**Kick-off: long-endurance VTOL fixed-wing drone**

Survey and inspection crews work from clearings and ship decks, where there is no runway. They need a drone that takes off and lands vertically and cruises on a wing for a whole working day. We plan to build 60 a year.

**Payload and flight**
- Payload is up to 15 kg, and take-off mass at most 55 kg.
- At 80 km/h or more, it must stay up 14 h with the standard camera, 6 h with 10 kg and 1 h with 15 kg.
- It needs four minutes of hover per flight, and a 4 m/s climb on the wing at full mass.
- Limit loads are 3.8 g up and 1.5 g down, the normal-category figures.
- It must land itself at 0.5 m/s on hard ground without damage.

**Camera**
The standard camera is a bought stabilised unit, 120 mm across, 183 mm high and 0.86 kg, with four M4 holes on a 70 mm circle. It must be protected during landing and see to the horizon in flight. Crews change payloads in the field.

**Size and surroundings**
- Span is at most 5.5 m.
- Taken apart for the van, with propellers off, no piece may exceed 2.6 m.
- It works outdoors from -20 to 60 °C, in rain.
- A person standing outside every propeller disc must be able to stop it and shut off its energy.

**Cost**
Aim for €12,000 for the airframe structure, without propulsion, batteries and electronics. Tooling for the whole airframe must stay under €60,000.

**Shop and suppliers**
We are a small aircraft builder with machining, sheet-metal, woodworking and assembly shops. Our usual suppliers laminate composites, mould and extrude plastics, cast, forge, print, press and bend metal, and make circuit boards.

The designer's answer:

**What fourteen hours and a hover ask for**

I start with energy. I assume 45 N of drag at 25 m/s. That is 1.1 kW of thrust power, or about 1.9 kW at the shaft with a 60 % propeller. Fourteen hours take 26 kWh, which is some 130 kg of lithium cells, so cruise has to burn fuel. With a small generator on the crankshaft and 0.4 kg/kWh, the engine drinks about 0.8 kg/h.

Hover is the opposite: 10 kW for a few minutes. Batteries suit that.

Could the lift rotors tilt and do both jobs? Every cruise watt would then pass through a generator and controllers. At 80 % efficiency, 14 h needs 14 kg of petrol. The dry aircraft with camera and its slide is 40.1 kg, so 0.9 kg would remain for a 2.4 kW generator and the tilt drives. I keep four fixed electric rotors and a separate petrol pusher.

**Fitting five propellers round one wing**

Two booms carry the rotors and the tail, which leaves the fuselage's end free for the pusher. The booms stand 800 mm from the middle. There the 381 mm rear blades and the 343 mm pusher blades pass with 76 mm between their circles. Lengthwise the rotors are 1,450 mm apart, so the front discs clear the wing's leading edge by about 70 mm.

The wing spans 5 m and has 1.73 m². At 3.8 g it lifts 2,050 N. Two half wings of 2.5 m would fit the van, but their joint would sit where bending peaks, at about 950 N·m. I break the wing just outside the booms instead, where the moment is about 400 N·m. That gives three panels.

The centre spar is a 40 × 1.8 mm square tube with a section modulus of 3,350 mm³. It sees 283 MPa, with no credit for the relief from wing and boom mass. 6061 would yield, so it is 7075-T6, whose 500 MPa also cover the usual factor of 1.5. The 36 × 1.2 mm joiner in the break sees 211 MPa. Outboard, a spruce spar and 0.8 mm plywood skins share the load, with stringers against buckling. The inner skins must follow the bending spar, so I line them with foam, 3 mm above and 4 mm below, and a 0.4 mm plywood facing.

Each boom is one 40 × 1 mm tube of 7075. At full thrust, 240 N acts 625 mm behind the end of its inner doubler, which gives 129 MPa.

**Lift, thrust and control**

In level hover each rotor gives 135 N for 4.5 N·m. With 15 kg in the bay the centre of gravity moves about 150 mm ahead of the rotors' middle. Each front rotor then carries 540 × 875 / 1,450 / 2, or about 165 N, and takes 5.9 N·m. The motor gives 6 N·m continuously and 10 at peak. I buy stators and magnet rings, and make base, shaft and bell around two 6001 bearings. The rotors hang under the booms and draw air through the pods, over controllers and windings.

Climbing at 4 m/s takes (540 × 4 + 1,125) / 0.6 = 5.5 kW. A 120 cc opposed twin of 8.5 kW covers that. It stands on four rubber isolators behind a plywood firewall with a stainless shield.

At 37 m/s, where the wing can just reach 3.8 g, I estimate 0.65 N·m at an aileron or the elevator. The servos hold 2.2 and 1.6 N·m. Arm and horn are equal in length, so that torque passes one to one.

**A fuselage that keeps fuel from sparks**

The 17.8 l tank lies near the centre of gravity, between two closed bulkheads. Avionics and payload bay come next, then the lift packs in the nose. Engine leads cross the tank bay in a conduit, and the fuel pipe crosses the tail bay without a joint. A switch on the nose stops engine and motors, and a tap under the left wing shuts off the fuel. Both are outside all the discs, but the tap is out of reach while they turn.

The camera hangs on a bought lead-screw slide that lowers it 90 mm through the belly, which brings the lens axis 33 mm below the skin. Four M4 points in the bay's ceiling take other payloads from below.

The legs are sprung 10 × 1.5 mm steel tubes, hardened after bending. At 0.5 m/s, with the rotors still carrying the weight, they absorb 6.9 J. They give about 11 mm, and the front pair sees some 830 MPa, against a yield point of 900 for 42CrMo4 in its usual temper.

**What sixty a year will pay for**

Carbon laminate would be lighter. It would also need some twenty moulds, and at about €4,000 each they break the tooling limit. The structure therefore comes mostly from flat stock:
- Frames, ribs and floors are laser-cut plywood, located mostly by tenons, tabs and stop pins.
- Wing and tail skins are cut flat and bent over simple forms, so the surfaces curve one way only. Polycarbonate strips close the tight noses.
- The centre spar, tail spars and booms are sawn tube, drilled in jigs; the outer spars are routed from spruce.
- Only the three fuselage shells are pressed, in 0.4 mm aluminium with draft. That is 1.1 kg/m², against 1.5 for a 1.5 mm nylon print.
- Fairings, hatches and sockets are printed in nylon powder, which needs no tool. Hollow ones get openings to let the powder out.
- Control surfaces are sawn from extruded profile, and the tank is rotationally moulded.

**Wiring, assembly and service**

Two 12-cell, 12 Ah packs feed 16 mm² leads through fuses, arming plugs and a contactor. Blind-mating plugs close as the wing is lowered and as each boom is raised, so their leads can't be forgotten. These connectors are screwed down, not just glued. The aileron leads have blind-mating plugs too, which close as the outer panels slide on, because one forgotten by hand would mean a dead aileron in flight. These are small and glued in, the inner halves in printed seats whose flanges take the push.

The plywood frame is bonded first, with the wired avionics tray in it, then its shells. Tank, camera, engine and packs follow. The wired centre wing goes on with four M6 bolts, then booms, tail and outer panels, with propellers last. Packs come out through the top hatch, and the five control-surface servos come out on their covers.

**Check against the brief**

- Mass: met by allocation, at 55 kg with 10 or 15 kg of payload and 53.1 kg with camera and full tank. The dry aircraft comes to 38.9 kg, 2.4 kg over my budget, and fuel pays for it.
- Endurance: met with the camera and with 10 kg on the estimated consumption, which is to be tested; open with 15 kg. The camera leaves 13 kg of petrol for 16 h, 10 kg of payload leaves 6.1 kg for 7.6 h, and 15 kg leaves 1.1 kg for 1.4 h. That last case is thin: 0.3 kg more airframe would use up its margin. The changes under the open points come out of the same 0.3 kg, so 1 h with 15 kg stands only if together they weigh less.
- Speed and climb: 90 km/h and 4 m/s by calculation, to be tested.
- Hover: met by calculation for warm packs, open for cold ones and for the front motors. Five minutes at 225 A use 18.8 of 24 Ah. After hours at -20 °C the packs give less: their hover time is to be tested, and under four minutes they need a heater, which the model lacks. With 15 kg aboard the front motors have only 2 % of continuous torque in hand, so hot days need a test. If they overheat, they must get larger stators, whose mass comes off the fuel.
- Payload: 15 kg is carried, if the front motors pass their hot test. Balance wanders from 18 to 39 % of the mean chord, and stability at the rear end is to be tested.
- Payload change: the camera comes out from below with four hatch screws and two at the slide. Its leads unplug at the slide, because their upper ends lie under the wing; a change in the field is to be tested.
- Loads: met by calculation for spar and joiner, but missed by the outer skins. The booms are shown for rotor thrust only; tail load and inertia at 3.8 g are to be worked out before release. With the usual factor of 1.5 the skins must hold from -2.25 to 5.7 g, and I estimate -1.8 to 5.5 g for the outer ones. They need more stringers; how many and where is to be worked out, and it adds mass. The inner skins would hold only to -1.6 g with 3 mm of foam below. The 4 mm there set the plywood layers 4.8 instead of 3.8 mm apart, which makes them 1.6 times as stiff, or some 1.5 times with the foam's shear, and gives about -2.4 g. That is only 7 % over the need, on an estimate, so it stays open; if they buckle too soon, the foam must be thicker. The outer panels and skin buckling are to be tested.
- Landing: met by calculation for a level touchdown, by 8 %. One leg touching first bears more; that case is to be worked out, the steel's temper chosen to suit, and the landing tested.
- Camera: met for protection, and for the horizon except where the legs cross the view. Whether crews can work round them is to be asked of the buyer; if not, the legs must move.
- Span: met, at 5.0 m.
- Longest piece: met, a boom with its lift units at 2.32 m.
- Stopping from outside the discs: met by the nose switch for ignition and lift power, but missed for the fuel. The fuel tap lies far in under the wing, so it is turned once the propellers stand still. A pull cable along the left flank must close it from the nose, which keeps current out of the tank bay. The tap's lever points aft, in line with such a pull, so its new position and the cable's way past the wing root are to be worked out.
- Rain and temperature: to be tested. The belly grows about 1 mm more than its frame over 40 degrees, which an elastic bond must take up.
- Price and tooling: not costed. Flat stock, printing and only three pressed shells serve both, but quotes for the parts, press tools, extrusion dies and tank mould must show €12,000 and €60,000 before release.

**Open points**

The model that follows has none of these yet:
- Pull cable for the fuel tap, and more stringers in the outer panels: no release without them.
- Larger front stators: only if the hot test asks for them, but 15 kg waits for its result.
- Pack heater, thicker foam on the lower inner skins, moved legs: only if the cold test, the buckling test or the buyer asks for them.

design.py (build123d, millimetres) builds the pieces and their assembly, and ends with product, the parts list, where each made piece names the folder of its shop programs. Its other words: bodies: what moves as one, the first standing still; joins: how the copies of a body hold; joints: a tree, each at 0 in the pose drawn; loops: pins that close a linkage; cables: drawn only; order: each copy with the way it comes from, and how far; show: about six seconds of the product at work; yearly: how many are made in a year; spec: the ratings, loads, sizes and flows of such a product; drives: what moves each axis; tools: tool points with their payload; balances: it walks, flies, swims or balances; tolerances: datums, sizes and fits that matter, by piece. Part 1 of 6:

FILE: design.py
"""VTOL fixed-wing drone: twin booms, four electric lift rotors, petrol pusher.

x runs along the right wing, y towards the nose; y = 0 lies midway between the lift rotors.
A lifting surface has its own frame: x along the span, y forward from the trailing edge, z across the chord plane.
"""

import math
from bisect import bisect
from functools import cache
from itertools import accumulate
from typing import NamedTuple

from build123d import *




class Panel(NamedTuple):
    """A lifting surface of a NACA four-digit section, with a straight trailing edge."""
    chord: float  # at x = 0
    taper: float  # chord lost a millimetre of span
    thick: float
    camber: float
    skin: float
    tail: float = 0.3  # half the gap between the skins at the trailing edge


class Flap(NamedTuple):
    """The section of a control surface."""
    y: float  # hinge line
    z: float
    nose: float  # radius


class End(NamedTuple):
    """A round end of the fuselage, whose outlines are parabolas that carry on the slopes of the shells."""
    row: tuple  # its section on the frame
    length: float  # along y
    swell: tuple  # what half width, depth and height would be at its tip if they ran on straight
    screws: tuple  # x, z


class Servo(NamedTuple):
    """A servo, measured from the underside of its ears."""
    length: float
    width: float
    ears: float
    pitch: float  # of the ear holes
    across: tuple
    hole: float
    up: float
    down: float
    axis: float  # from the nearer end of the case
    arm: float


class Control(NamedTuple):
    """A servo that works a lever of its arm's length through a pushrod, in the frame of its panel."""
    frame: Location
    panel: Panel
    servo: Servo
    x: float  # underside of the servo's ears
    y: float  # servo's axis
    z: float
    hand: int  # the way along x that the output points
    side: int  # the way along z that the arm points
    flap: Flap
    swing: float


SIDES = (1, -1)  # right, left
BOND = 0.1  # glue line
SLIP = 0.3  # round printed spigots that come out again
BUTT = 0.15  # glue line under a cap or between two formed halves
SEAM = 0.5  # gap between panels that come apart
SHELL, COVER_WALL = 1.5, 1.2  # walls of printed fairings, and of the covers that carry no load
PILOT = 2.3  # for ST2.9 tapping screws
INSERT_D = 4  # hole for an M3 heat-set insert
NIP = 0.2  # a spacer is so much shorter than what it saves from being crushed
CLEAR = {2.9: 3.2, 3: 3.4, 4: 4.5, 5: 5.5, 6: 6.6}  # ISO 273 clearance holes
PITCH = {3: 0.5, 4: 0.7, 5: 0.8, 6: 1.0}

# Wing
WING_TE, WING_Z = -165, 510
ROOT_CHORD, TIP_CHORD, TIP_X = 520, 200, 2400
WING = Panel(ROOT_CHORD, (ROOT_CHORD - TIP_CHORD) / TIP_X, 0.15, 0.02, 0.8, BOND / 2)  # NACA 2415
FILLET_X, FILLET_FULL, FILLET_POWER = (80, 290), 125, 2.6  # the root fillet's ends; where it has its full size; how hollow its flare is
FILLET_AHEAD, FILLET_DROOP, FILLET_NOSE, FILLET_BELLY = 135, 24, (22, 38), (60, 70)  # at full size: its nose, the nose's fullness above and below, its belly aft of and under the leading edge
FILLET_LAPS, FILLET_WALL = (0.24, 0.34, 0.6), 1  # along the contour: above, below at its outer end, below at the flank
SKIN_FROM, NOSE_CAP, NOSE_CAP_T = 0.12, 0.25, 0.5  # along the contour: where a plywood skin begins, and how far the nose cap laps over it
BOOM_X, NACELLE_W = 800, 52
CENTRE_END, OUTER_ROOT = BOOM_X - NACELLE_W / 2 - SEAM, BOOM_X + NACELLE_W / 2 + SEAM  # panel breaks
RIB_T, HEAVY_RIB_T, RIB_LAND, NOTCHED_LAND = 3, 6, 7, 9
SPAR_Y, SPAR_Z, SPAR, SPAR_WALL = 210, 8, 40, 1.8  # centre spar, square tube
JOINER, JOINER_WALL, JOINER_L, JOINER_BOLT = 36, 1.2, 560, 260  # bolts from the joiner's middle
JOINER_NUT, JOINER_LEAD = (20, 32, 10), 0.6
SLEEVE, SLEEVE_WALL, SLEEVE_L = 39, 1.3, 290  # its bore is the centre spar's
REAR_SPAR_Y, REAR_SPAR_Z, REAR_SPAR, REAR_SPAR_WALL = 72, 4, 12, 1
DOWEL_D, DOWEL_L, DOWEL_HEAD = 9.7, 40, 16
OUTER_SPAR_AT, OUTER_SPAR_T = 0.35, 12  # share of the chord behind the leading edge
POCKET_DEPTH, POCKET_LAND, POCKET_R, SPAR_FLANGE = 8, 14, 6.5, 0.2  # in the outer spar; a flange's share of its height
RIB_TAB, TAB_HOLE = (5.5, 6.5), 8  # locates a half rib in the outer spar
STOP_PIN, STOP_PIN_L = 3, 6  # ribs, mounts and cheeks slide along the centre spar up to these
SHEAR_BLOCK_T = 12
LANE, FEED_LANE = (122, 184), (240, 295)  # the ways of the aileron leads and of the booms' cables along the wing
CENTRE_RIBS, MIDDLE_GAP = (240, 460, CENTRE_END - RIB_T), (-19, 32)
CORE_T, FACING_T = {1: 3, -1: 4}, 0.4  # rigid PMI foam of 50 kg/m3, above (1) and below (-1), and plywood line the inner skins, which are a sandwich with them
LINING_REACH, LINING_WINDOW, LINING_PLAY = (0.35, 0.97), (0.69, 0.945), 0.005  # along the contour: the lining, its window for the access frame, its play in the ribs
LINING_GAP, LEAD_X = 3, 7  # beside what stands in a slot of the lining; an aileron's lead crosses the spar between middle rib and lining
SEAM_STRAP, SEAM_STRAP_REACH, SEAM_STRAP_BED = 30, (0.45, 0.97), 0.25  # across the lower skins' seam, inside the fuselage; its glue line
SLEEVE_RIBS = (970, 1106)
AILERON_RIBS = (1450, 1875, 2300)
BAY_RIBS = (1278, 1662)  # they halve the two bays that bear most
TIP_RIB = 2375
STRINGER, STRINGER_PLAY = 4, 0.4  # square spruce; with the ribs it keeps the outer skins from buckling from -1.8 to 5.5 g
STRINGERS = {  # length, the rib at which they end, shares of the chord behind the leading edge (under 0: on the lower skin)
    "Long": (1045, AILERON_RIBS[1], (0.17, 0.25, 0.47, 0.55, 0.63, 0.72, -0.23, -0.73)), "Short": (620, AILERON_RIBS[0], (-0.57,))}
AILERON = Flap(55, 3, 9.4)
ACCESS = ((255, 445), (84, 228))  # covers under the inner wing: x, y
MOUNT_X, MOUNT_T, MOUNT_BOLTS, MOUNT_PAD = 100, 10, (86, 408), (-8, 12)  # wing to fuselage, four M6
MOUNT_Y, MOUNT_TENON = (79, 421), (-4, 8)
ROOT_WEB, ROOT_WEB_T = (113, (-16, 14)), 6  # half width, heights
ROOT_PLUG, ROOT_SOCKET, ROOT_FLANGE, ROOT_MATE = (116, 30, 56), (116, 30, 40), (152, 38, 3), -30  # they mate as the wing is lowered
ROOT_SOCKET_SCREW_X, ROOT_PLUG_SCREW_X, ROOT_PLUG_THREAD, ROOT_PEG = 68, 48, 8, (20, 6, 5)  # a peg's x, diameter and length
BOOM_SOCKET, BOOM_PLUG, BOOM_MATE = (24, 56, 26), (24, 58, 8), -2  # they mate as a boom is raised into its saddles
BOOM_PLUG_SCREW_X, BOOM_PLUG_GRIP, BOOM_PEG, BOOM_PEG_XY = 8, 4, (3, 3), (8, 25)
BRIDGE_T, BRIDGE_TAB, BRIDGE_PITCH, SOCKET_THREAD = 3, 22, 40, 7  # a plate between the cheeks backs the socket
POST, POST_SCREWS, POST_THREAD, POST_DRILL = (12, 14, 100), (57, 87), 18, 21  # screws from its top
SPIGOT_L, SPIGOT_BAYS = 20, ((26, 48), (79, 149), (163, 200))  # the winglet's spigot is solid only at its screws and the hinge rod
WINGLET = [  # x, z, trailing edge, lean from the wing's plane, chord, thickness, camber
    (TIP_X + SEAM, 0, 0, 0, 200, 0.15, 0.02), (2409, 1, 0, 16, 198, 0.135, 0.015), (2417, 7, -1, 45, 191, 0.1, 0.005),
    (2424, 20, -3, 68, 178, 0.075, 0), (2497, 203, -30, 68, 85, 0.075, 0)]
WINGLET_SCREWS = (72, 156)

# Booms
BOOM_D, BOOM_WALL, BOOM_DROP = 40, 1, 34  # the axis lies under the wing's chord plane
DOUBLER_D, DOUBLER_WALL, DOUBLER_Y = 38, 1.5, (65, 355)  # inside the boom, past both saddles
BOOM_Z = WING_Z - BOOM_DROP
ROTOR_Y = 725
SADDLE_Y = (SPAR_Y - 105, SPAR_Y + 105)
SADDLE_W, SADDLE_L, SADDLE_TOP, SADDLE_SCREW = 30, 24, 12, (7, 2)
CHEEK_T, CHEEK_Y = 3, (58, 338)
BUSH_D, BUSH_HEAD, BUSH_HEAD_T, BUSH_SEAT = 10, 16, 2, 2
BUSH_BORE, BUSH_SEAT_D = 7, 11.5  # they take up 1 of error in the saddles' pitch
BOOM_INLETS, BOOM_INLET_D, INLET_BORE = (245, 273), 19, 16.4  # cable holes under the wing
BOOM_OUTLET, BOOM_OUTLET_D = 98, 22  # cable holes, from each motor towards the wing
GROMMET_T, GROMMET_LIP, BUSHING_D = 1, 1.5, 9
NACELLE = Panel(421, 0, WING.thick, WING.camber, SHELL)
NACELLE_SPLIT = 290
PYLON = [(-48, 24.2, 24.2), (20, 25, 34), (90, 25.4, 52), (380, 25.4, 54), (440, 25, 35), (505, 24.2, 24.2)]  # y, half width, height over the boom's axis

# Lift units, about the boom's axis
CLAMP_Y, CLAMP_W, CLAMP_T, CLAMP_SCREW_X, CLAMP_SLIT = 62, 62, 12, 25.5, 1
CLAMP_FOOT, CLAMP_EAR, CLAMP_TOP = 24, 12.5, 27
PLATE_T, PLATE_D, PLATE_L = 3, 98, 140
PLATE_Z = -CLAMP_FOOT - PLATE_T
ESC, ESC_X, ESC_SCREW_Y = (18, 84, 34), 33, 30
PHASE_X, PHASE_SLOT = -38.5, (24, 11)
POD = [(65, 51, 33), (105, 39, 29), (150, 24, 24)]  # distance along the boom, half width, top
POD_MIDDLE, POD_NOSE = (0, 58, 35), (128, 43, 29)
POD_SCREW_Z, POD_WALL = 29.5, 1

# Lift motor, from its mounting face towards the rotor
MOTOR_PCD, MOTOR_PILOT, MOTOR_PILOT_H, MOTOR_FLANGE, MOTOR_FLANGE_T = 50, 34, 2, 62, 6
BEARING = (12, 28, 8)  # 6001-2Z
BEARING_Z = (3, 24)
BEARING_LIP = 24
STATOR_BORE, STATOR_D, STATOR_Z, STATOR_SLOTS = 36, 92, (10, 30), 36
KEY_D, KEY_L, KEY_Z = 3, 6, 17.5  # a dowel pin stands in the stator's keyway
RING_BORE, RING_D, RING_Z, POLES = 93, 102, (8, 32), 42
BELL_D, BELL_SKIRT, BELL_DISC, BELL_HUB, MOTOR_H = 106, 20, (35, 37), 36, 46
BELL_VENTS, BELL_VENT_R, BELL_VENT_W, BELL_VENT_L = 6, 33, 18, 24
COLLAR_D, COLLAR_H = 16, 2
CIRCLIP_GROOVE, CIRCLIP_T = 11.5, 1  # DIN 471, 12 x 1
HUB_BORE, HUB_D, HUB_T, HUB_PCD, HUB_PLATE_T = 10, 38, 11, 23, 2.5  # rotor hub: 10 bore, four M4
ROTOR_BLADES = {  # radius, chord, blade angle, thickness
    "front": [(14, 24, 4, 0.38), (34, 30, 12, 0.26), (68, 50, 20, 0.16), (116, 68, 19, 0.12), (192, 64, 12.5, 0.11),
              (288, 54, 8.5, 0.11), (368, 42, 6.5, 0.12), (406, 26, 6, 0.14)],  # 32 x 11 inch
    "rear": [(14, 24, 4, 0.38), (34, 30, 12, 0.26), (65, 48, 20, 0.16), (110, 64, 20, 0.11), (180, 58, 13.5, 0.09),
             (270, 44, 9, 0.08), (345, 29, 7, 0.08), (381, 12, 6.5, 0.09)]}  # 30 x 10.5 inch
ROTORS = {"front right": (1, 1, 1, -25), "front left": (-1, 1, -1, -33), "rear right": (1, -1, -1, -18), "rear left": (-1, -1, 1, -84)}  # side, end, hand, angle

# Tail
TAIL_TE, FIN_LEAN, FIN_L = -1578, 27, 400
TAIL_CHORD, FIN_ROOT_CHORD, SOCKET_H = 200, 290, 50
CORNER_LEG, CORNER_R, TAIL_SPIGOT, SPIGOT_WALL = 35, 25, 12, 2.4  # the hollow in a spigot lies so deep under the skin
FIN_END = FIN_L - CORNER_LEG
FIN_TAPER = (FIN_ROOT_CHORD - TAIL_CHORD) / (FIN_END - SOCKET_H)
FIN = Panel(FIN_ROOT_CHORD + FIN_TAPER * SOCKET_H, FIN_TAPER, 0.13, 0, 0.8)  # NACA 0013
STAB = Panel(TAIL_CHORD, 0, FIN.thick, 0, FIN.skin)
STAB_X = BOOM_X - FIN_L * math.sin(math.radians(FIN_LEAN))
STAB_Z = BOOM_Z + FIN_L * math.cos(math.radians(FIN_LEAN))
STAB_END = STAB_X - CORNER_LEG
TAIL_FLAP = Flap(47, 0, 7.2)  # elevator and rudders
TAIL_SPAR_Y, TAIL_SPAR, TAIL_SPAR_WALL, TAIL_SPAR_SEAT, CORNER_BOLT = 140, 14, 1, 22, 11
STAB_RIBS = (-284, 0, 284)
SOCKET_D, SOCKET_Y, BOOM_STOP, TAIL_BOLTS = 45, (4, 360), 112, (320, 344)
SOCKET_PLAY, SOCKET_CONE, TAIL_BOSS = 0.4, 12, (13, 46)  # the bore closes on the boom over its last length; the bolts' bosses: diameter, span
TAIL_BUSH_D, TAIL_BUSH_BORE, TAIL_BUSH_HEAD = 7, 4.2, (11, 1.5)
TAIL_PLUG, PLUG_SEAT_T = (14, 12), 5  # the halves mate as the tail slides on
CAP_SPIGOT = 10
FLAP_WALL, HINGE_D, HINGE_BORE, HINGE_LUG, FLAP_GAP, SHROUD, COVE = 0.8, 3, 3.2, 4.5, 1.5, 5, 2  # at 60 C the elevator outgrows its opening by 1.8
HORN_SLOT, LUG_SLOT = (4.1, 10.5), (5, 7)  # width, depth behind the hinge
HORN_T, HORN_CLAW, HORN_BED = 4, (5, 2.5), 0.3  # the claw's reach and thickness; the glue line under the foot

# Servos, trays and pushrods
STANDARD = Servo(40.4, 20, 54.5, 49.5, (-5, 5), 4.4, 10, 26.7, 10.1, 32)  # 40 x 20 case, 25-tooth spline
MINI = Servo(35.5, 15, 48, 42, (0,), 3.2, 8, 22, 8, 27)
EAR_T, SPLINE, ARM_GAP, ARM_T, LUG_T = 2.5, 5.9, 2.5, 4, 8
BALL_D, BALL_W, BALL_OFF, LINK_L, LINK_THREAD = 8, 8, 5, 21, 11  # M3 ball link; BALL_OFF from the lever's face
COVER_PROUD, LEDGE_T, LEDGE_END, LEDGE_SIDE, WINDOW_R, TRAY_DEPTH = 0.6, 4, 10, 2, 4, 4.5

# Fuselage
HULL_Z, DECK_Z, HULL_WALL = 300, 466, 0.4  # the widest line, where the shells meet; the rim under the top covers
SKIRT, DRAFT = 10, 1.5  # the flank shells swing out and lap over the belly
TAIL_Y, NOSE_Y, HULL_ROWS = -500, 1060, 32
HULL = [  # y, half width, bottom, top, fullness above, fullness below
    (-540, 93, 258, 534, 3.2, 2.5), (TAIL_Y, 100, 238, 534, 3.4, 2.6), (-400, 114, 201, 534, 3.8, 2.9), (-300, 125, 181, 534, 4, 3.1),
    (-200, 134, 170, 534, 4, 3.2), (0, 144, 165, 535, 4, 3.2),
    (250, 146, 165, 542, 4, 3.2), (480, 142, 165, 552, 4, 3.2), (620, 137, 167, 545, 3.7, 3.2), (760, 129, 175, 520, 3.4, 3.1),
    (900, 115, 200, 478, 3.2, 2.9), (990, 100, 222, 440, 2.9, 2.7), (NOSE_Y, 83, 240, 403, 2.6, 2.5), (1100, 70, 251, 378, 2.4, 2.4)]
NOSE = End(HULL[-2], 105, (54, 32, 44), (58, HULL_Z + 15))
TAIL_CONE = End((*HULL[1][:3], 328, 2.6, HULL[1][5]), -58, (76, 35, 22), (40, HULL_Z + 6))  # closes the belly under the engine
PITOT_D, PITOT_Y, PITOT_BODY, PITOT_BARB = 6, (1140, 1280), 12, (3, 10)
COVER_SEAMS = (TAIL_Y, -190, 180, 555, 930)  # engine cowl, rear and front wing fairing, hatch
FAIRING_LIPS = {1: [(0, -70), (40, -73), (70, -94), (90, -142)], 2: [(0, 312), (40, 310), (70, 316), (100, 335)]}  # blunt edges on the wing's back
FAIRING_FOOT = (300, 342)  # the front one lies on the wing from its lip to here
COWL_SCREWS = [(s * x, y) for s in SIDES for x, y in ((76, -465), (98, -225))]
REAR_FAIRING_SCREWS = [(s * 102, -182) for s in SIDES]
FRONT_FAIRING_SCREWS = [(s * x, y) for s in SIDES for x, y in ((114, 492), (102, 535))]
SEAT_Y, SEAT_FOOT = (-168, COVER_SEAMS[2], 452), (10, 2)  # the flanks under the wing, each in two lengths; the width and thickness of their foot
SEAT_PAD, SEAT_PAD_Z = (-0.4, 2.4), 482  # pads for the fuel fittings, above the fuel's level: their faces' depths
HATCH_SCREWS = [(99, 580), (-99, 580), (0, 872)]
LID_SCREWS = [(s * 100, y) for s in SIDES for y in (340, 470)]
BELLY_HATCH = ((-82, 82), (281, 499))  # under the payload bay: x, y
DRAINS, DRAIN_D = (-98, -70, 235), 8  # at the low end of the tail bay, and at both ends of the tank bay
WELL_D, WELL_BORE, WELL_FLOOR, TEE_HOLE = 12, 8.6, 4, 5.5

# Frame inside the fuselage
PLY, FLOOR_T, BULKHEAD_T, THICK_PLY, TENON, JOINT_PLAY = 6, 4, 4, 8, 30, 0.12
UNDER_DECK = DECK_Z - PLY
REAR_BULKHEAD, MAIN_BULKHEAD, MID_FRAME, LEG_FRAME, PACK_FRAME, NOSE_FRAME = -90, 250, 520, 739, 900, NOSE_Y - PLY
FORMERS, FORMER_W, LIMBER = (-372, -243), 13, 10
FRAME_T = {TAIL_Y: THICK_PLY, **dict.fromkeys((*FORMERS, REAR_BULKHEAD, MAIN_BULKHEAD), BULKHEAD_T), MID_FRAME: PLY, LEG_FRAME: THICK_PLY, PACK_FRAME: PLY, NOSE_FRAME: PLY}
LONGERONS, LONGERON_W = {"Upper": (358, TAIL_Y, NOSE_FRAME), "Lower": (245, FORMERS[0], PACK_FRAME)}, 10  # underside, first and last frame
# At 3.8 g, 15 kg of payload and the packs bend the nose by 260 N m: 1.2 kN in deck and lower longerons, 20 MPa even without the skin's help
DECK_TENON, DECK_TENON_X = 16, {FORMERS[0]: 84, FORMERS[1]: 92, REAR_BULKHEAD: 50, MAIN_BULKHEAD: 50, MID_FRAME: 106, LEG_FRAME: 96, PACK_FRAME: 40}
LID_OPENING, LID_T, LID_LAP, SEAL_SQUEEZE = ((-90, 90), (304, 508)), 1.2, 6, 0.2
HATCH_OPENING, COAMING_H = ((-82.5, 82.5), (560, 812)), 6
SHIELD_T, SHIELD_Z, BUNG_D, BUNG_BORE = 0.2, TAIL_CONE.row[3] + SEAM, 26, 7  # a plug cap passes a bung's hole
CONDUIT_D, CONDUIT_WALL, CONDUIT_XZ = 16, 1, (124, 408)
PIPE_D, PIPE_WALL, PIPE_BORE, PIPE_X, PIPE_Y = 5, 1, 4.8, -108, (-76, -516)  # the fuel pipe; its grommets' bore; where it leaves the tank bay; its ends
PIPE_LEAD, PIPE_BEND, PIPE_R = 200, 30, 20
TANK_FLOOR, BATTERY_FLOOR, TRAY = 192, 275, 360  # undersides
BEAM_X, BEAM_H, BEAM_TENON, BEAM_HOLE = 81, 36, 20, 16  # under the avionics tray
TANK_BEAM_X, TANK_BEAM_H, TANK_BEAM_TENON = 62, 20, 12
SHELF_Z, SHELF = 340, (56, 50)
TANK, TANK_WALL, TANK_CORNER, TANK_R = (228, 324, 262), 2, 52, 22  # its upright corners clear the wing posts
TANK_NECK_Y, TANK_NECK, TANK_SUMP = -103, (54, 12), (62, 20)  # neck and sump lie one above the other at its rear: diameter, height
TANK_BAY = (REAR_BULKHEAD + BULKHEAD_T, MAIN_BULKHEAD)
CONDUIT_Y = (REAR_BULKHEAD - BULKHEAD_T, MAIN_BULKHEAD + 2 * BULKHEAD_T)
TANK_Y, TANK_MOUTH, TANK_STRAPS = sum(TANK_BAY) / 2, 36, (-48, 84)
PACK, PACK_Y, PACK_GAP, PACK_HANDLE = (78, 192, 100), 906, 4, (70, 42, 20)
PACK_PLAY, HOOP_FOAM, HOOP_LIP, PACK_PAD, PAD_SQUEEZE = 7.5, 10, 5, (120, 8, 20), 2  # sponge takes up 2 of a pack's size and 2 of swelling each way
PACK_CLAMP, PACK_CLAMP_X, CLAMP_TRAVEL = (110, 28, 30), 22, 6
FUSE, STOP_TENON = (22, 22, 40), 12
STRAP_W, STRAP_T = 25, 1.5
KEEL_X, KEEL_Z = 2.5, (340, 430)
CAMERA_Y, CAMERA_Z, CAMERA_D, CAMERA_H, CAMERA_BASE, CAMERA_PCD = 395, 349, 120, 183, (100, 34), 70  # 120 x 183 pod, drawn up flush with the belly
DAMPER_XY, DAMPER_H, CAMERA_PLATE_T, CAMERA_RING = 45, 15, 3, (106, 130, 4)
RETRACT, RETRACT_Y, RETRACT_STROKE, RETRACT_FLANGE, RETRACT_PILOT = (36, 20, 122), 308, 90, (76, 28, 3), 12  # lowers the camera out of the belly
CARRIAGE, CARRIAGE_TONGUE, CARRIAGE_SCREW_X, CARRIAGE_THREAD = (46, 20, 22), (12, 10), 16, 9
HARD_POINT_X, HARD_POINT_Y = 30, (RETRACT_Y, 478)  # four M4 tee nuts in the bay's ceiling
TRAY_TOP = TRAY + PLY
BOARD, BOARD_AT, BOARD_HOLES, STANDOFF_H = (130, 90, 1.6), (-36, 306), (120, 80), 10
BOARD_CORNER, BOARD_HOLE = 3, 3.2
BOARD_PLUGS = {"generator": (-47, 37), "packs": (-34, 37), "radio": (-17, 38), "camera": (-7, 38), "contactor": (22, -38), "backup": (42, 37),
               "servos": (57, 14), "controller": (58, -8), "ignition": (58, -24), "stop": (36, -38)}
BAR, BAR_Y, BAR_LUGS, BAR_SHIFT, BAR_SCREW_X = (150, 15, 6), (408, 453), (-52, -16, 16, 52), 8, 68
CONTACTOR, TAP_FUSE = (120, 32, 15), (14, 26, 26)
HOLDER, GUARD_H, GUARD_SCREW_X, GUARD_FLOOR = (176, 69, 10), 22, 81, 2.5
SOCKET_X, SOCKET, SOCKET_Z, SOCKET_FLANGE, SOCKET_SCREW_X = 52, (34, 50, 18), 387, (64, 3), 26  # anti-spark sockets in the mid frame
PACK_LEAD_Z = 351

# Legs: spring tube, which gives 20 and takes a level landing at 0.9 m/s without a set; the autopilot lands at 0.5 m/s
LEG_D, LEG_WALL, LEG_LEAD, LEG_SPLAY, LEG_R, SHIN = 10, 1.5, 0.5, 45, 110, 18
LEG_L, LEG_FRAMES = {"Rear": 258, "Front": 236}, {"Rear": TAIL_Y, "Front": LEG_FRAME}  # their straight lengths, and the frames that carry them
FOOT_X, FOOT_D, FOOT_H, FOOT_SOLE = 245, 15, 15, 4
YOKE_T, YOKE_SOCKET, YOKE_ARM, YOKE_BRIDGE = 16, 42, (-9, 11), (-7, 7)  # an arm's edges from the leg's axis, the bridge's from its top
YOKE_LUG, YOKE_LUG_AT, YOKE_STEM = 6, (14, -33), {"Rear": 313, "Front": 214}  # a side lug from the leg's top; the middle bolt's height
LEG_SCREW, LEG_HOLE, LEG_WAY, KEY_WAY = 18, 3.2, 14, 7  # the cross screw from the leg's top; holes in the belly for leg and screw

# Engine, about the propeller's axis; distances run aft from the mounting plate
PUSHER_Y, PUSHER_Z, PUSHER_ANGLE = -700, 462, 14
ENGINE_MOUNT, ISOLATOR_H, ENGINE_PLATE_T = 90, 20, 6  # four M6 on a 90 square
ENGINE_Y = TAIL_Y - SHIELD_T - ISOLATOR_H
GENERATOR_D, GENERATOR_T = 70, 14
PUSHER_HUB_D, PUSHER_HUB_T, PUSHER_PCD, PUSHER_PLATE_T = 52, 24, 34, 5  # 10 pilot, six M5 on a 34 circle
FLANGE = ENGINE_Y - PUSHER_Y - PUSHER_HUB_T / 2
CYLINDER_AT, CYLINDER_STAGGER, SILENCER_X, SILENCER_DROP, THROTTLE_DROP = 62, 7, 69, 72, 77
PUSHER_BLADE = [(18, 38, 30, 0.5), (50, 42, 38, 0.36), (100, 54, 27, 0.2), (160, 57, 18, 0.14), (230, 50, 13, 0.11),
                (295, 37, 10, 0.1), (330, 24, 9, 0.1), (343, 10, 9, 0.12)]  # 27 x 12 inch

WING_AT = Pos(0, WING_TE, WING_Z)
STAB_AT = Pos(0, TAIL_TE, STAB_Z)
FIN_AT = [Pos(s * BOOM_X, TAIL_TE, BOOM_Z) * Rot(0, -90 - s * FIN_LEAN, 0) for s in SIDES]
ENGINE_AT = Pos(0, ENGINE_Y, PUSHER_Z) * Rot(90, 0, 0)
THROTTLE = Flap(ENGINE_Y - CYLINDER_AT, PUSHER_Z - THROTTLE_DROP, 0)
CONTROLS = {
    "right aileron": Control(WING_AT, WING, STANDARD, 1520, 140, 5, 1, -1, AILERON, 20),
    "left aileron": Control(WING_AT, WING, STANDARD, -1520, 140, 5, -1, -1, AILERON, 20),
    "elevator": Control(STAB_AT, STAB, MINI, 90, 110, 0, -1, -1, TAIL_FLAP, 25),
    "right rudder": Control(FIN_AT[0], FIN, MINI, 178, 110, 0, 1, 1, TAIL_FLAP, 25),
    "left rudder": Control(FIN_AT[1], FIN, MINI, 178, 110, 0, 1, -1, TAIL_FLAP, 25),
    "throttle": Control(Pos(), None, STANDARD, KEEL_X + PLY, THROTTLE.y + 146, THROTTLE.z, 1, -1, THROTTLE, 37.5)}
SURFACES = list(CONTROLS)[:5]

LOW = (Align.CENTER, Align.CENTER, Align.MIN)
HIGH = (Align.CENTER, Align.CENTER, Align.MAX)
ALL = (-3000, 3000)


# ---------------------------------------------------------------- Forms

def room(x, y, z):
    """A block between limits."""
    (x0, x1), (y0, y1), (z0, z1) = sorted(x), sorted(y), sorted(z)
    return Solid.make_box(x1 - x0, y1 - y0, z1 - z0, Plane((x0, y0, z0)))


def pin(d, start, way, length):
    return Solid.make_cylinder(d / 2, length, Plane(start, z_dir=way))


def rounded(x, y, radius):
    """A rectangle between limits, with round corners."""
    with BuildSketch() as sketch:
        with Locations((sum(x) / 2, sum(y) / 2)):
            RectangleRounded(abs(x[1] - x[0]), abs(y[1] - y[0]), radius)
    return sketch.sketch


def upright(sketch):
    """All that lies above and below a sketch."""
    return Solid.extrude(sketch.face().moved(Pos(0, 0, -100)), (0, 0, 200))


def turned(*outline):
    """A solid of revolution about Z through (diameter, z) corners."""
    return Solid.revolve(Face(Wire.make_polygon([(d / 2, 0, z) for d, z in outline])), 360, Axis.Z)


def inset(limits, by):
    return min(limits) + by, max(limits) - by


def circle_of(count, diameter, start=0):
    return [(diameter / 2 * math.cos(a), diameter / 2 * math.sin(a)) for a in (math.radians(start + 360 * k / count) for k in range(count))]


def square_of(x, y):
    return [(a * x, b * y) for a in SIDES for b in SIDES]


def chord(p, x):
    return p.chord - p.taper * abs(x)


def contour(p, x, s):
    """The outer surface: s runs from -1 at the trailing edge below, through 0 at the nose, to 1 above."""
    u, c = s * s, chord(p, x)
    half = 5 * p.thick * (0.2969 * abs(s) - 0.126 * u - 0.3516 * u**2 + 0.2843 * u**3 - 0.1036 * u**4)
    mean = p.camber * (u * (0.8 - u) / 0.16 if u < 0.4 else (0.2 + 0.8 * u - u * u) / 0.36)
    return c * (1 - u), c * mean + math.copysign(c * half + (p.skin + p.tail) * u, s)


def under(p, x, s, depth):
    """The point that lies so deep under the surface, in the same section."""
    (y, z), (y0, z0), (y1, z1) = (contour(p, x, s + ds) for ds in (0, -1e-4, 1e-4))
    run = math.hypot(y1 - y0, z1 - z0)
    ny, nz = (z0 - z1) / run, (y1 - y0) / run
    sweep = sum((a - b) * n for a, b, n in zip(contour(p, abs(x) + 1, s), (y, z), (ny, nz)))
    return x, y + ny * depth * math.hypot(1, sweep), z + nz * depth * math.hypot(1, sweep)


def station(p, x, y, side, depth=0):
    """The s at which the upper (1) or lower (-1) surface passes y."""
    low, high = 0, 1
    for _ in range(30):
        s = (low + high) / 2
        low, high = (s, high) if under(p, x, side * s, depth)[1] > y else (low, s)
    return side * s


def height(p, x, y, side, depth=0):
    return under(p, x, station(p, x, y, side, depth), depth)[2]


def on_skin(p, x, y, side, depth=0):
    """A place on the skin, with z pointing out of it."""
    a, b, c = (Vector(u, v, height(p, u, v, side, depth)) for u, v in ((x, y), (x + 0.1, y), (x, y + 0.1)))
    return Plane(a, x_dir=b - a, z_dir=(b - a).cross(c - a) * side).location


def curve(points):
    return Edge.make_spline([Vector(q) for q in points], parameters=[k / (len(points) - 1) for k in range(len(points))])


def closed(*runs):
    """A wire through runs of points: smooth along each run, straight from one to the next."""
    edges = []
    for run, following in zip(runs, runs[1:] + runs[:1]):
        edges += [curve(run)] if len(run) > 1 else []
        edges.append(Edge.make_line(run[-1], following[0]))
    return Wire(edges)


def aerofoil(p, x, depth=0, aft=None):
    """The whole section at x, so deep under the surface, cut off square at y = aft."""
    low, high = (-1, 1) if aft is None else (station(p, x, aft, side, depth) for side in (-1, 1))
    return closed([under(p, x, (low if k < 0 else high) * abs(k) / 20, depth) for k in range(-20, 21)])


def wing_form(p, stations, depth=0, aft=None):
    return Solid.make_loft([aerofoil(p, x, depth, aft) for x in stations], ruled=len(stations) == 2)


def lofted(section, x0, x1):
    return Solid.make_loft([section(x0), section(x1)], ruled=True)


def skin_band(p, x, side, reach, depths):
    """The section of a sheet along one face, between two depths under the surface."""
    outer, inner = ([under(p, x, side * (reach[0] + (reach[1] - reach[0]) * k / 20), depth) for k in range(21)] for depth in depths)
    return closed(outer, inner[::-1])


def skin(p, side, x0, x1, reach=(SKIN_FROM, 1), depths=None):
    """A sheet that follows one face; as a rule the plywood, from behind the nose to the trailing edge."""
    return lofted(lambda x: skin_band(p, x, side, reach, depths or (0, p.skin)), x0, x1)


def nose_band(p, x, reach, depths):
    """The section of a strip round the nose, between two depths under the surface."""
    outer, inner = ([under(p, x, reach * k / 10, depth) for k in range(-10, 11)] for depth in depths)
    return closed(outer, inner[::-1])


def leading_edge(p, span):
    """The frame of a nose cap, with x along the leading edge."""
    a, b = (Vector(x, chord(p, x)) for x in span)
    return Plane(a, x_dir=b - a, z_dir=(0, 0, 1)).location


def make_nose_cap(p, span):
    """Laps over both skins, and closes the torsion box."""
    with BuildPart() as cap:
        add(leading_edge(p, span).inverse() * lofted(lambda x: nose_band(p, x, NOSE_CAP, (-BUTT - NOSE_CAP_T, -BUTT)), *span))
    return cap.part


def patch(p, side, x, y, depths):
    """A plate with round corners that follows the skin, between two depths under it."""
    (x0, x1), (y0, y1) = inset(x, -1), inset(y, -1)
    line = lambda u, depth: [(u, v, height(p, u, v, side, depth)) for v in (y0 + (y1 - y0) * k / 8 for k in range(9))]
    plate = lofted(lambda u: closed(line(u, depths[0]), line(u, depths[1])[::-1]), x0, x1)
    return (plate & upright(rounded(x, y, WINDOW_R))).solid()


def rib_outline(p, x, t, y=(16, 600), depth=None):
    """A rib that fits inside the skins from x to x + t, laid flat: X along the chord, Y across it."""
    inside = p.skin + BOND if depth is None else depth
    flat = Face(Plane.YZ.offset(x + t).to_local_coords(aerofoil(p, x + t, inside, y[0])))
    flat = flat if flat.normal_at().Z > 0 else -flat
    return (flat & room((0, y[1]), ALL, (-1, 1))).face()


def rib_window(p, x, y0, y1, land=RIB_LAND):
    """A lightening window in a flat rib."""
    top, bottom = (side * min(side * height(p, x, y, side, land) for y in (y0, y1)) for side in SIDES)
    return rounded((y0, y1), (bottom, top), min(6, (top - bottom) / 2 - 0.5))


def fairing_section(y, half, z0, z1, powers, mid, side, skirt=0):
    """The outline across Y: a superellipse above and another below the widest line, each with its draft.
    With skirt: the upper one alone, which swings out by the belly's wall and follows the belly so far down."""
    edges, slope, out = [], math.tan(math.radians(DRAFT)), (HULL_WALL + BOND) * bool(skirt)
    for high, power in zip((z1 - mid, z0 - mid), powers):
        lean = slope * abs(high)
        turns = [k * math.pi / 400 for k in range(401)]
        rise = [abs(math.sin(t)) ** (2 / power) if 0 < k < 400 else 0 for k, t in enumerate(turns)]
        fine = [((half - lean * r) * math.copysign(abs(math.cos(t)) ** (2 / power), math.cos(t)), mid + high * r) for t, r in zip(turns, rise)]
        run = [0, *accumulate(math.dist(a, b) for a, b in zip(fine, fine[1:]))]
        spots = [(bisect(run, s := run[-1] * k / 16) - 1, s) for k in range(1, 16)]
        points = [(half + out, mid), *([a + (b - a) * (s - run[i]) / (run[i + 1] - run[i]) for a, b in zip(fine[i], fine[i + 1])] for i, s in spots), (-half - out, mid)]
        ways = [Vector(-lean, 0, way * high).normalized() * (run[-1] / 16) for way in (1, -1)]
        edges.append(Edge.make_spline([Vector(x, y, z) for x, z in points], ways, parameters=list(range(17)), scale=False))
    if skirt:
        corners = [(s * (half + out - down * slope), y, mid - down) for s in (-1, 1) for down in (skirt, 0)[::s]]
        return Wire([edges[0], *(Edge.make_line(a, b) for a, b in zip(corners, corners[1:]))])
    return Wire([edges[0], Edge.make_line((-half, y, mid), (half, y, mid))] if side else edges)


def even(rows, count):
    """Rows at even steps, on curves that pass through the given ones and never overshoot them."""
    steps = [math.hypot(b[0] - a[0], max(abs(v - u) for u, v in zip(a[1:4], b[1:4]))) for a, b in zip(rows, rows[1:])]
    rates = [[(v - u) / h for u, v in zip(a, b)] for a, b, h in zip(rows, rows[1:], steps)]
    slopes = [rates[0], *([2 * p * q / (p + q) if p * q > 0 else 0 for p, q in zip(a, b)] for a, b in zip(rates, rates[1:])), rates[-1]]
    for i in range(count):
        s, k = i * sum(steps) / (count - 1), 0
        while k < len(steps) - 1 and s > steps[k]:
            s, k = s - steps[k], k + 1
        t, h = s / steps[k], steps[k]
        yield [(1 + 2 * t) * (1 - t) ** 2 * a + t * (1 - t) ** 2 * h * p + t * t * (3 - 2 * t) * b + t * t * (t - 1) * h * q for a, b, p, q in zip(rows[k], rows[k + 1], slopes[k], slopes[k + 1])]


def fairing(rows, mid, wall=0, dome=0, side=0, count=24, skirt=0):
    """A smooth body along Y through rows (y, half width, bottom, top, fullness above, below). With wall: the room inside it.
    dome: the depth of a round front end. side=1: only what lies above mid."""
    rows = [list(r) for r in rows]
    if dome:
        y, half, z0, z1, *powers = rows.pop()
        rows += [[y - dome + dome * math.sqrt(1 - f * f), half * f, mid + (z0 - mid) * f, mid + (z1 - mid) * f, *powers] for f in (1, 0.97, 0.92, 0.85, 0.75, 0.6, 0.45, 0.3, 0.15)]
    rows = list(even(rows, count))
    if wall:
        near = [(rows[max(k - 1, 0)], rows[min(k + 1, count - 1)]) for k in range(count)]
        slopes = [[math.atan2(abs(b[i] - a[i]), b[0] - a[0]) for i in (1, 2, 3)] for a, b in near]
        back = [wall * math.sin(s[0]) * (bool(dome) and k > 0) for k, s in enumerate(slopes)]
        steps = [[wall / math.cos(a) - b * math.tan(a) for a in s] for s, b in zip(slopes, back)] if not dome else [[wall * max(math.cos(s[0]), 0.3)] * 3 for s in slopes]
        rows = [[r[0] - b, r[1] - d[0], r[2] + d[1], r[3] - d[2], *r[4:]] for r, d, b in zip(rows, steps, back)]
        rows[0][0] -= 0.2
        rows[-1][0] += 0.2 * (not dome)
    return Solid.make_loft([fairing_section(*r[:4], r[4:], mid - bool(side and wall), side, skirt) for r in rows])


@cache
def hull(wall=0):
    return fairing(HULL, HULL_Z, wall, count=HULL_ROWS)


@cache
def upper_form(wall=0):
    """The upper half with its skirt, before it is trimmed."""
    return fairing(HULL, HULL_Z, wall, count=HULL_ROWS, skirt=2 * SKIRT + wall)


def hull_outline(y, wall=HULL_WALL):
    """The room inside the shells at y, laid flat: X across, Y up."""
    cut = (hull(wall + BOND) & Face.make_rect(2000, 2000, Plane.XZ.offset(-y))).face()
    flat = Plane.XZ.offset(-y).to_local_coords(cut)
    return flat if flat.normal_at().Z > 0 else -flat


def on_hull(start, way, form=hull):
    """The place where a line from inside leaves the fuselage, with z pointing out of it."""
    point, normal = form().find_intersection_points(Axis(start, way))[-1]
    return Plane(point, x_dir=Vector(0, 1, 0) - normal * normal.Y, z_dir=normal).location


# ---------------------------------------------------------------- Servo linkages

def lever_face(c):
    """The x of the face that the ball links sit on, on arm and horn alike."""
    return c.x + c.hand * (c.servo.up + ARM_GAP + ARM_T)


def ear_holes(servo):
    """Along the case from the output's axis, and across it."""
    middle = servo.axis - servo.length / 2
    return [(middle + end * servo.pitch / 2, across) for end in SIDES for across in servo.across]


def tray_window(c):
    """The opening in the skin that a servo tray closes: limits in x and y."""
    middle = c.y + c.servo.axis - c.servo.length / 2
    x = (c.x - c.hand * (c.servo.down + 4 + LEDGE_END), lever_face(c) + c.hand * (4 + LEDGE_END))
    return inset(x, 0), inset((middle - c.servo.ears / 2, middle + c.servo.ears / 2), -3 - LEDGE_SIDE)


def access_window(side):
    return inset([side * x for x in ACCESS[0]], 0), ACCESS[1]


def cover_screws(p, side, window):
    return [on_skin(p, x, y, side, -COVER_PROUD) for x in inset(window[0], LEDGE_END / 2) for y in inset(window[1], 9)]


def make_cover_frame(p, side, window):
    """Bonded inside the skin; inserts in its ledge take the cover's screws."""
    x, y = window
    with BuildPart() as frame:
        add(patch(p, side, inset(x, -7), inset(y, -3), (p.skin + BOND, p.skin + BOND + LEDGE_T)))
        extrude(rounded(inset(x, LEDGE_END), inset(y, LEDGE_SIDE), 2), amount=60, both=True, mode=Mode.SUBTRACT)
        with Locations(*cover_screws(p, side, window)):
            Cylinder(INSERT_D / 2, 20, mode=Mode.SUBTRACT)
    return frame.part


def make_cover(p, side, window):
    x, y = window
    with BuildPart() as cover:
        add(patch(p, side, inset(x, 0.4), inset(y, 0.4), (-COVER_PROUD, p.skin + BOND)))
        with Locations(*cover_screws(p, side, window)):
            Cylinder(CLEAR[3] / 2, 8, mode=Mode.SUBTRACT)
    return cover.part


def make_servo_tray(c):
    """A cover, thickened inside the frame, with two lugs for the servo's ears and a slot for its arm."""
    s, window = c.servo, tray_window(c)
    under_case = abs(height(c.panel, abs(c.x) + s.down, c.y + s.axis - s.length, c.side) - c.z) - s.width / 2
    with BuildPart() as tray:
        for near, far in ((s.axis + 0.3, s.axis + 8.3), (s.axis - s.length - 0.3, s.axis - s.length - 8.3)):
            add(room((c.x, c.x - c.hand * LUG_T), (c.y + near, c.y + far), (c.z - c.side * (max(s.across) + 3.5), c.side * 40)))
        add(wing_form(c.panel, window[0], 0.2), mode=Mode.INTERSECT)
        add(make_cover(c.panel, c.side, window))
        add(patch(c.panel, c.side, inset(window[0], LEDGE_END + SEAM), inset(window[1], LEDGE_SIDE + SEAM), (0.1, min(TRAY_DEPTH, under_case - SLIP))))
        for along, across in ear_holes(s):
            add(pin(PILOT, (c.x, c.y + along, c.z + across), (-c.hand, 0, 0), LUG_T), mode=Mode.SUBTRACT)
        slot = inset((lever_face(c), lever_face(c) - c.hand * ARM_T), -1)
        extrude(rounded(slot, (c.y - 15, c.y + 14), 2), amount=60, both=True, mode=Mode.SUBTRACT)
    return tray.part


def make_horn(flap, arm):
    """Threaded on the hinge rod, its origin; its foot lies along the surface and its claw grips the trailing edge, so glue only takes up the play."""
    reach, thick = HORN_CLAW
    heel, top = -flap.y - HORN_BED - thick, 2 + thick
    with BuildPart() as horn:
        with BuildSketch():
            Polygon((0, 0), (0, -flap.nose - 5), (4.5, -arm), (-4.5, -arm), (-10, -flap.nose - 7), (heel, -top), (heel, top), (reach - flap.y, top), (reach - flap.y, 0), align=None)
            add(offset(Face(flap_section(flap).face().outer_wire()), HORN_BED, mode=Mode.PRIVATE), mode=Mode.SUBTRACT)
            Rectangle(HINGE_LUG, flap.nose + 1, align=(Align.MAX, Align.MAX))
            Circle(HINGE_LUG)
            Circle(HINGE_BORE / 2, mode=Mode.SUBTRACT)
            with Locations((0, -arm)):
                Circle(4.5)
                Circle(1.5, mode=Mode.SUBTRACT)  # M3
        extrude(amount=HORN_T)
    return horn.part


def flap_section(flap):
    """Round nose, flat flanks, a web with the hinge bore; the hinge is its origin and the trailing edge lies at -X."""
    reach = flap.y - FLAP_WALL * 1.3

    def drop(nose, tail, back):
        slant = math.acos((nose - tail) / back)
        (ax, ay), (bx, by) = ((centre - r * math.cos(slant), r * math.sin(slant)) for centre, r in ((0, nose), (-back, tail)))
        with BuildSketch() as sketch:
            with BuildLine():
                ThreePointArc((ax, ay), (nose, 0), (ax, -ay))
                Line((ax, -ay), (bx, -by))
                ThreePointArc((bx, -by), (-back - tail, 0), (bx, by))
                Line((bx, by), (ax, ay))
            make_face()
        return sketch.sketch

    with BuildSketch() as section:
        add(drop(flap.nose, 1.3 * FLAP_WALL, reach))
        add(drop(flap.nose - FLAP_WALL, 0.8, reach * (flap.nose - FLAP_WALL - 0.8) / (flap.nose - 1.3 * FLAP_WALL)), mode=Mode.SUBTRACT)
        Rectangle(FLAP_WALL, 2 * flap.nose - FLAP_WALL)
        Circle(HINGE_BORE / 2 + FLAP_WALL)
        Circle(HINGE_BORE / 2, mode=Mode.SUBTRACT)
    return section.sketch


def flap_layout(name):
    """A control surface's ends along x, and the (middle, width, depth) of its slots for horn and hinge lugs."""
    c = CONTROLS[name]
    if "aileron" in name:
        opening, lugs = (AILERON_RIBS[0] + RIB_T, AILERON_RIBS[2]), [AILERON_RIBS[1] + RIB_T / 2]
    else:
        opening, lugs = ((-STAB_END, STAB_END), STAB_RIBS) if name == "elevator" else ((SOCKET_H, FIN_END), [])
    return inset(opening, FLAP_GAP), [(abs(lever_face(c) - c.hand * HORN_T / 2), *HORN_SLOT), *((x, *LUG_SLOT) for x in lugs)]


def make_flap(name):
    flap, ((x0, x1), slots) = CONTROLS[name].flap, flap_layout(name)
    with BuildPart() as surface:
        with BuildSketch(Plane.YZ.offset(x0)):
            add(flap_section(flap))
        extrude(amount=x1 - x0)
        for x, width, back in slots:
            add(room((x - width / 2, x + width / 2), (-back, 20), (-20, 20)), mode=Mode.SUBTRACT)
    return surface.part


def make_tube(d, wall, length):
    """Round stock along X; wall 0 is a rod."""
    with BuildPart() as tube:
        with BuildSketch(Plane.YZ):
            Circle(d / 2)
            if wall:
                Circle(d / 2 - wall, mode=Mode.SUBTRACT)
        extrude(amount=length)
    return tube.part


def make_web(p, flap, x0, x1):
    """The rear spar web, which closes the hinge's cove; laid flat, X along the span."""
    y = flap.y + flap.nose + COVE
    with BuildPart() as web:
        with BuildSketch():
            Polygon(*[(x, height(p, x, y, side, p.skin + BOND / 2)) for x, side in ((x0, -1), (x1, -1), (x1, 1), (x0, 1))], align=None)
        extrude(amount=RIB_T)
    return web.part


def hinge_lug(flap):
    with BuildSketch() as lug:
        with Locations((flap.y + 7, flap.z)):
            SlotCenterToCenter(14, 2 * HINGE_LUG)
    return lug.sketch


# ---------------------------------------------------------------- Wing

WING_BOLTS = [(s * MOUNT_X, y) for s in SIDES for y in MOUNT_BOLTS]

INNER_BOLT, OUTER_BOLT = OUTER_ROOT - JOINER_BOLT, OUTER_ROOT + JOINER_BOLT
BOLT_ACCESS_D, POST_HOLE_D = 13, 20
ROOT_PLUG_Y = MOUNT_Y[1] + ROOT_WEB_T + ROOT_PLUG[1] / 2
INNER_SPAN, OUTER_SPAN, INNER_CAP = (BOND / 2, CENTRE_END), (OUTER_ROOT, TIP_X), (FILLET_X[1] + SEAM, CENTRE_END)
PLUG_WINDOW = [inset((middle - size / 2, middle + size / 2), -2) for middle, size in zip((0, ROOT_PLUG_Y), ROOT_PLUG)]
AILERON_NOTCH = ((AILERON_RIBS[0] + RIB_T, AILERON_RIBS[2]), (-20, AILERON.y + SHROUD))


def winglet_screws(hand):
    return [on_skin(WING, hand * (TIP_X - SPIGOT_L / 2), y, 1) for y in WINGLET_SCREWS]


CENTRE_WAYS = [on_skin(WING, x, y, 1) for x, y in WING_BOLTS]  # a key reaches the bolts here
INNER_WAYS = {s: on_skin(WING, s * INNER_BOLT, SPAR_Y, 1) for s in SIDES}
OUTER_WAYS = {s: on_skin(WING, s * OUTER_BOLT, SPAR_Y, 1) for s in SIDES}


def handed(hand, span):
    return sorted(hand * x for x in span)


def outer_skin_cuts(hand, side):
    notch = ([hand * x for x in AILERON_NOTCH[0]], AILERON_NOTCH[1])
    if side > 0:
        return [notch], [(BOLT_ACCESS_D, OUTER_WAYS[hand]), *((CLEAR[2.9], at) for at in winglet_screws(hand))]
    return [notch, tray_window(CONTROLS["right aileron" if hand > 0 else "left aileron"])], []


def make_skin(sheet, windows=(), holes=(), aft=None):
    with BuildPart() as shell:
        add(sheet)
        if aft:
            add(room(ALL, (-20, aft), (-60, 60)), mode=Mode.SUBTRACT)
        for x, y in windows:
            extrude(rounded(x, y, WINDOW_R), amount=60, both=True, mode=Mode.SUBTRACT)
        for d, at in holes:
            with Locations(at):
                Cylinder(d / 2, 12, mode=Mode.SUBTRACT)
    return shell.part


def bezier(t, *points):
    while len(points) > 1:
        points = [a + (b - a) * t for a, b in zip(points, points[1:])]
    return points[0]


def fillet_inside(x, v):
    """The root fillet's inner face: v runs from 0 at its edge under the wing, round the nose, to 1 at its edge above."""
    out = (FILLET_X[1] - x) / (FILLET_X[1] - FILLET_FULL)
    upper, lower = FILLET_LAPS[0], FILLET_LAPS[1] + (FILLET_LAPS[2] - FILLET_LAPS[1]) * out
    s = (upper + lower) * v - lower
    lap = upper if s > 0 else -lower
    on_wing, edge = (Vector(under(WING, x, k, -BUTT)) for k in (s, lap))
    nose = Vector(x, chord(WING, x) + FILLET_AHEAD, -FILLET_DROOP)
    guides = [nose + (0, 0, FILLET_NOSE[0])] if s > 0 else [nose - (0, 0, FILLET_NOSE[1]), Vector(x, chord(WING, x) - FILLET_BELLY[0], -FILLET_BELLY[1])]
    return on_wing + (bezier(s / lap, nose, *guides, edge) - on_wing) * (max(out, 0) ** FILLET_POWER * (1 - (s / lap) ** 6))


def fillet_section(x):
    inner, outer = [], []
    for v in (k / 32 for k in range(33)):
        spot = fillet_inside(x, v)
        normal = Vector(1, 0, 0).cross(fillet_inside(x, v + 1e-4) - fillet_inside(x, v - 1e-4)).normalized()
        sweep = (fillet_inside(x - 0.1, v) - spot).dot(normal) / 0.1
        inner.append(spot)
        outer.append(spot - normal * FILLET_WALL * math.hypot(1, sweep))
    return closed(outer, inner[::-1])


@cache
def make_root_fillet(hand):
    """Bonded round the leading edge, which it sweeps forward and down into the flank."""
    if hand < 0:
        return mirror(make_root_fillet(1), Plane.YZ)
    with BuildPart() as fillet_cover:
        add(Solid.make_loft([fillet_section(FILLET_X[0] + (FILLET_X[1] - FILLET_X[0]) * k / 14) for k in range(15)]))
        add(hull(-SEAM).moved(WING_AT.inverse()), mode=Mode.SUBTRACT)
    return fillet_cover.part


def make_inner_skin(hand, side):
    """From the middle to a boom; the wing posts and the root plug pass through the lower one."""
    bolts = [on_skin(WING, hand * MOUNT_X, y, side) for y in MOUNT_BOLTS]
    if side > 0:
        windows, holes = [], [(BOLT_ACCESS_D, at) for at in (*bolts, INNER_WAYS[hand])]
    else:
        windows, holes = [access_window(hand), PLUG_WINDOW], [(POST_HOLE_D, at) for at in bolts]
    return make_skin(skin(WING, side, *handed(hand, INNER_SPAN)), windows, holes)


CORE_DEPTH = WING.skin + BOND
FACING_DEPTH = {side: CORE_DEPTH + t + BOND for side, t in CORE_T.items()}
LININGS = {  # depths under the upper (1) and the lower (-1) surface
    "core": {side: (CORE_DEPTH, CORE_DEPTH + t) for side, t in CORE_T.items()}, "facing": {side: (depth, depth + FACING_T) for side, depth in FACING_DEPTH.items()}}
LINING_SPAN, LINED_RIBS = (2 * LEAD_X - HEAVY_RIB_T / 2, CENTRE_RIBS[-1] - LINING_GAP), CENTRE_RIBS[:-1]
FLAT_WING, SEAM_STRAP_SPAN, SEAM_STRAP_DEPTHS = WING._replace(taper=0), (-SEAM_STRAP / 2, SEAM_STRAP / 2), (-SEAM_STRAP_BED - WING.skin, -SEAM_STRAP_BED)


def make_lining(hand, side, layer):
    """Bonded inside an inner skin, which it keeps from buckling as the spar bends; it is slit from behind for the mount and two ribs."""
    depths, slit, (inner, outer) = LININGS[layer][side], (LINING_WINDOW[0], 1), LINED_RIBS
    slots = [((MOUNT_X - MOUNT_T / 2, MOUNT_X + MOUNT_T / 2), slit), ((outer, outer + RIB_T), slit)]
    holes = [on_skin(WING, hand * MOUNT_X, y, side) for y in MOUNT_BOLTS]
    if side > 0:
        slots, windows, holes = [*slots, ((inner, inner + RIB_T), slit)], [], [*holes, INNER_WAYS[hand]]
    else:
        slots, windows = [*slots, ((inner, outer), LINING_WINDOW)], [PLUG_WINDOW]
    with BuildPart() as lining:
        add(make_skin(skin(WING, side, *handed(hand, LINING_SPAN), LINING_REACH, depths), windows, [(POST_HOLE_D, at) for at in holes]))
        for x, reach in slots:
            add(skin(WING, side, *handed(hand, inset(x, -LINING_GAP)), reach, inset(depths, -1)), mode=Mode.SUBTRACT)
    return lining.part


def make_seam_strap():
    """Hands the pull in one lower skin on to the other; its face grain runs along the span."""
    return make_skin(skin(FLAT_WING, -1, *SEAM_STRAP_SPAN, SEAM_STRAP_REACH, SEAM_STRAP_DEPTHS))


def make_outer_skin(hand, side):
    return make_skin(skin(WING, side, *handed(hand, OUTER_SPAN)), *outer_skin_cuts(hand, side))


def make_square_tube(size, wall, span, bolts, holes=CLEAR[6]):
    """Along X, with bolt holes in its top wall."""
    with BuildPart() as tube:
        with BuildSketch(Plane.YZ.offset(span[0])):
            Rectangle(size, size)
            Rectangle(size - 2 * wall, size - 2 * wall, mode=Mode.SUBTRACT)
        extrude(amount=span[1] - span[0])
        with Locations(*[(x, 0, size / 2) for x in bolts]):
            Hole(holes / 2, wall + 1)
    return tube.part


STOP_PINS = [x - STOP_PIN / 2 for x in (MOUNT_X - MOUNT_T / 2, *CENTRE_RIBS, BOOM_X - SADDLE_W / 2 - CHEEK_T)]


def make_centre_spar():
    with BuildPart() as spar:
        add(make_square_tube(SPAR, SPAR_WALL, (SEAM - OUTER_ROOT, OUTER_ROOT - SEAM), (-INNER_BOLT, INNER_BOLT)))
        add([pin(STOP_PIN, (s * x, -SPAR / 2, 0), (0, 1, 0), SPAR_WALL) for s in SIDES for x in STOP_PINS], mode=Mode.SUBTRACT)
    return spar.part


def make_joiner():
    with BuildPart() as joiner:
        add(make_square_tube(JOINER, JOINER_WALL, (-JOINER_L / 2, JOINER_L / 2), (-JOINER_BOLT, JOINER_BOLT)))
        chamfer([edge for end in joiner.faces().filter_by(Axis.X) for edge in end.outer_wire().edges()], JOINER_LEAD)
    return joiner.part


def make_sleeve():
    return make_square_tube(SLEEVE, SLEEVE_WALL, (0, SLEEVE_L), (JOINER_BOLT,))


def make_joiner_nut():
    with BuildPart() as nut:
        Box(*JOINER_NUT, align=HIGH)
        Hole(3)  # M6
    return nut.part


DOWEL = [(DOWEL_HEAD, -3), (DOWEL_HEAD, 0), (DOWEL_D, 0), (DOWEL_D, DOWEL_L - 3), (DOWEL_D - 3, DOWEL_L)]


def make_dowel():
    """Keeps the outer wing's incidence; bonded into the root rib from inside."""
    with BuildPart() as dowel:
        add(turned((0, DOWEL[0][1]), *DOWEL, (0, DOWEL_L)))
    return dowel.part


def spar_holes(main=SPAR, rear=REAR_SPAR):
    with BuildSketch() as holes:
        with Locations((SPAR_Y, SPAR_Z)):
            Rectangle(main + 2 * BOND, main + 2 * BOND)
        with Locations((REAR_SPAR_Y, REAR_SPAR_Z)):
            Circle(rear / 2 + BOND)
    return holes.sketch


def lining_seat(x, side):
    """In a flat rib at x, for the lining ahead of its slots."""
    reach = inset((LINING_REACH[0], LINING_WINDOW[0]), -LINING_PLAY)
    return Face(Plane.YZ.offset(x).to_local_coords(skin_band(WING, x, side, reach, (0, FACING_DEPTH[side] + FACING_T + BOND))))


def make_centre_rib(x):
    """Open only for the cables, as it carries shear between spar and skins; the lower lining passes behind the first."""
    back = contour(WING, x, LINING_WINDOW[1] - LINING_PLAY)[0] if x == LINED_RIBS[0] else 16
    with BuildPart() as rib:
        with BuildSketch():
            add(rib_outline(WING, x, RIB_T, (back, 600)))
            add([spar_holes(), MOUNT_LANE, FEED_SHIFT * MOUNT_LANE], mode=Mode.SUBTRACT)
            if x in LINED_RIBS:
                add([lining_seat(x + RIB_T, side) for side in SIDES], mode=Mode.SUBTRACT)
        extrude(amount=RIB_T)
    return rib.part


def make_middle_rib():
    """Backs the seam of the inner skins; it is open in front for the root plug's leads."""
    with BuildPart() as rib:
        with BuildSketch():
            add(rib_outline(WING, 0, HEAVY_RIB_T / 2, (16, MOUNT_Y[1] - SEAM)))
            add([spar_holes(), rib_window(WING, 0, LANE[0] - 26, LANE[1] - 3), rounded((FEED_LANE[0], ROOT_CHORD), MIDDLE_GAP, 6)], mode=Mode.SUBTRACT)
        extrude(amount=HEAVY_RIB_T)
    return rib.part


def mount_outline():
    (y0, y1), (low, top) = MOUNT_Y, MOUNT_PAD
    keel, crown = SPAR_Z - SPAR / 2 - 5.5, SPAR_Z + SPAR / 2 + 7
    tenon = [(y1, MOUNT_TENON[0]), *((y1 + ROOT_WEB_T, z) for z in MOUNT_TENON), (y1, MOUNT_TENON[1])]
    return [(y0, low), (y0 + 24, low), (SPAR_Y - 30, keel), (SPAR_Y + 30, keel), (y1 - 24, low), (y1, low), *tenon, (y1, top), (y1 - 24, top),
            (SPAR_Y + 26, crown), (SPAR_Y - 26, crown), (y0 + 34, top + 10), (y0 + 24, top), (y0, top)]


FEED_SHIFT = Pos(FEED_LANE[0] - LANE[0] - 4, 0)  # from a window of the rear lane to its like in the front one
MOUNT_LANE = rounded((LANE[0] + 4, LANE[1] - 3), (-3, 16), 6)
CHEEK_LANE = rounded((LANE[0] + 2, LANE[1] - 3), (-7, 19), 6)
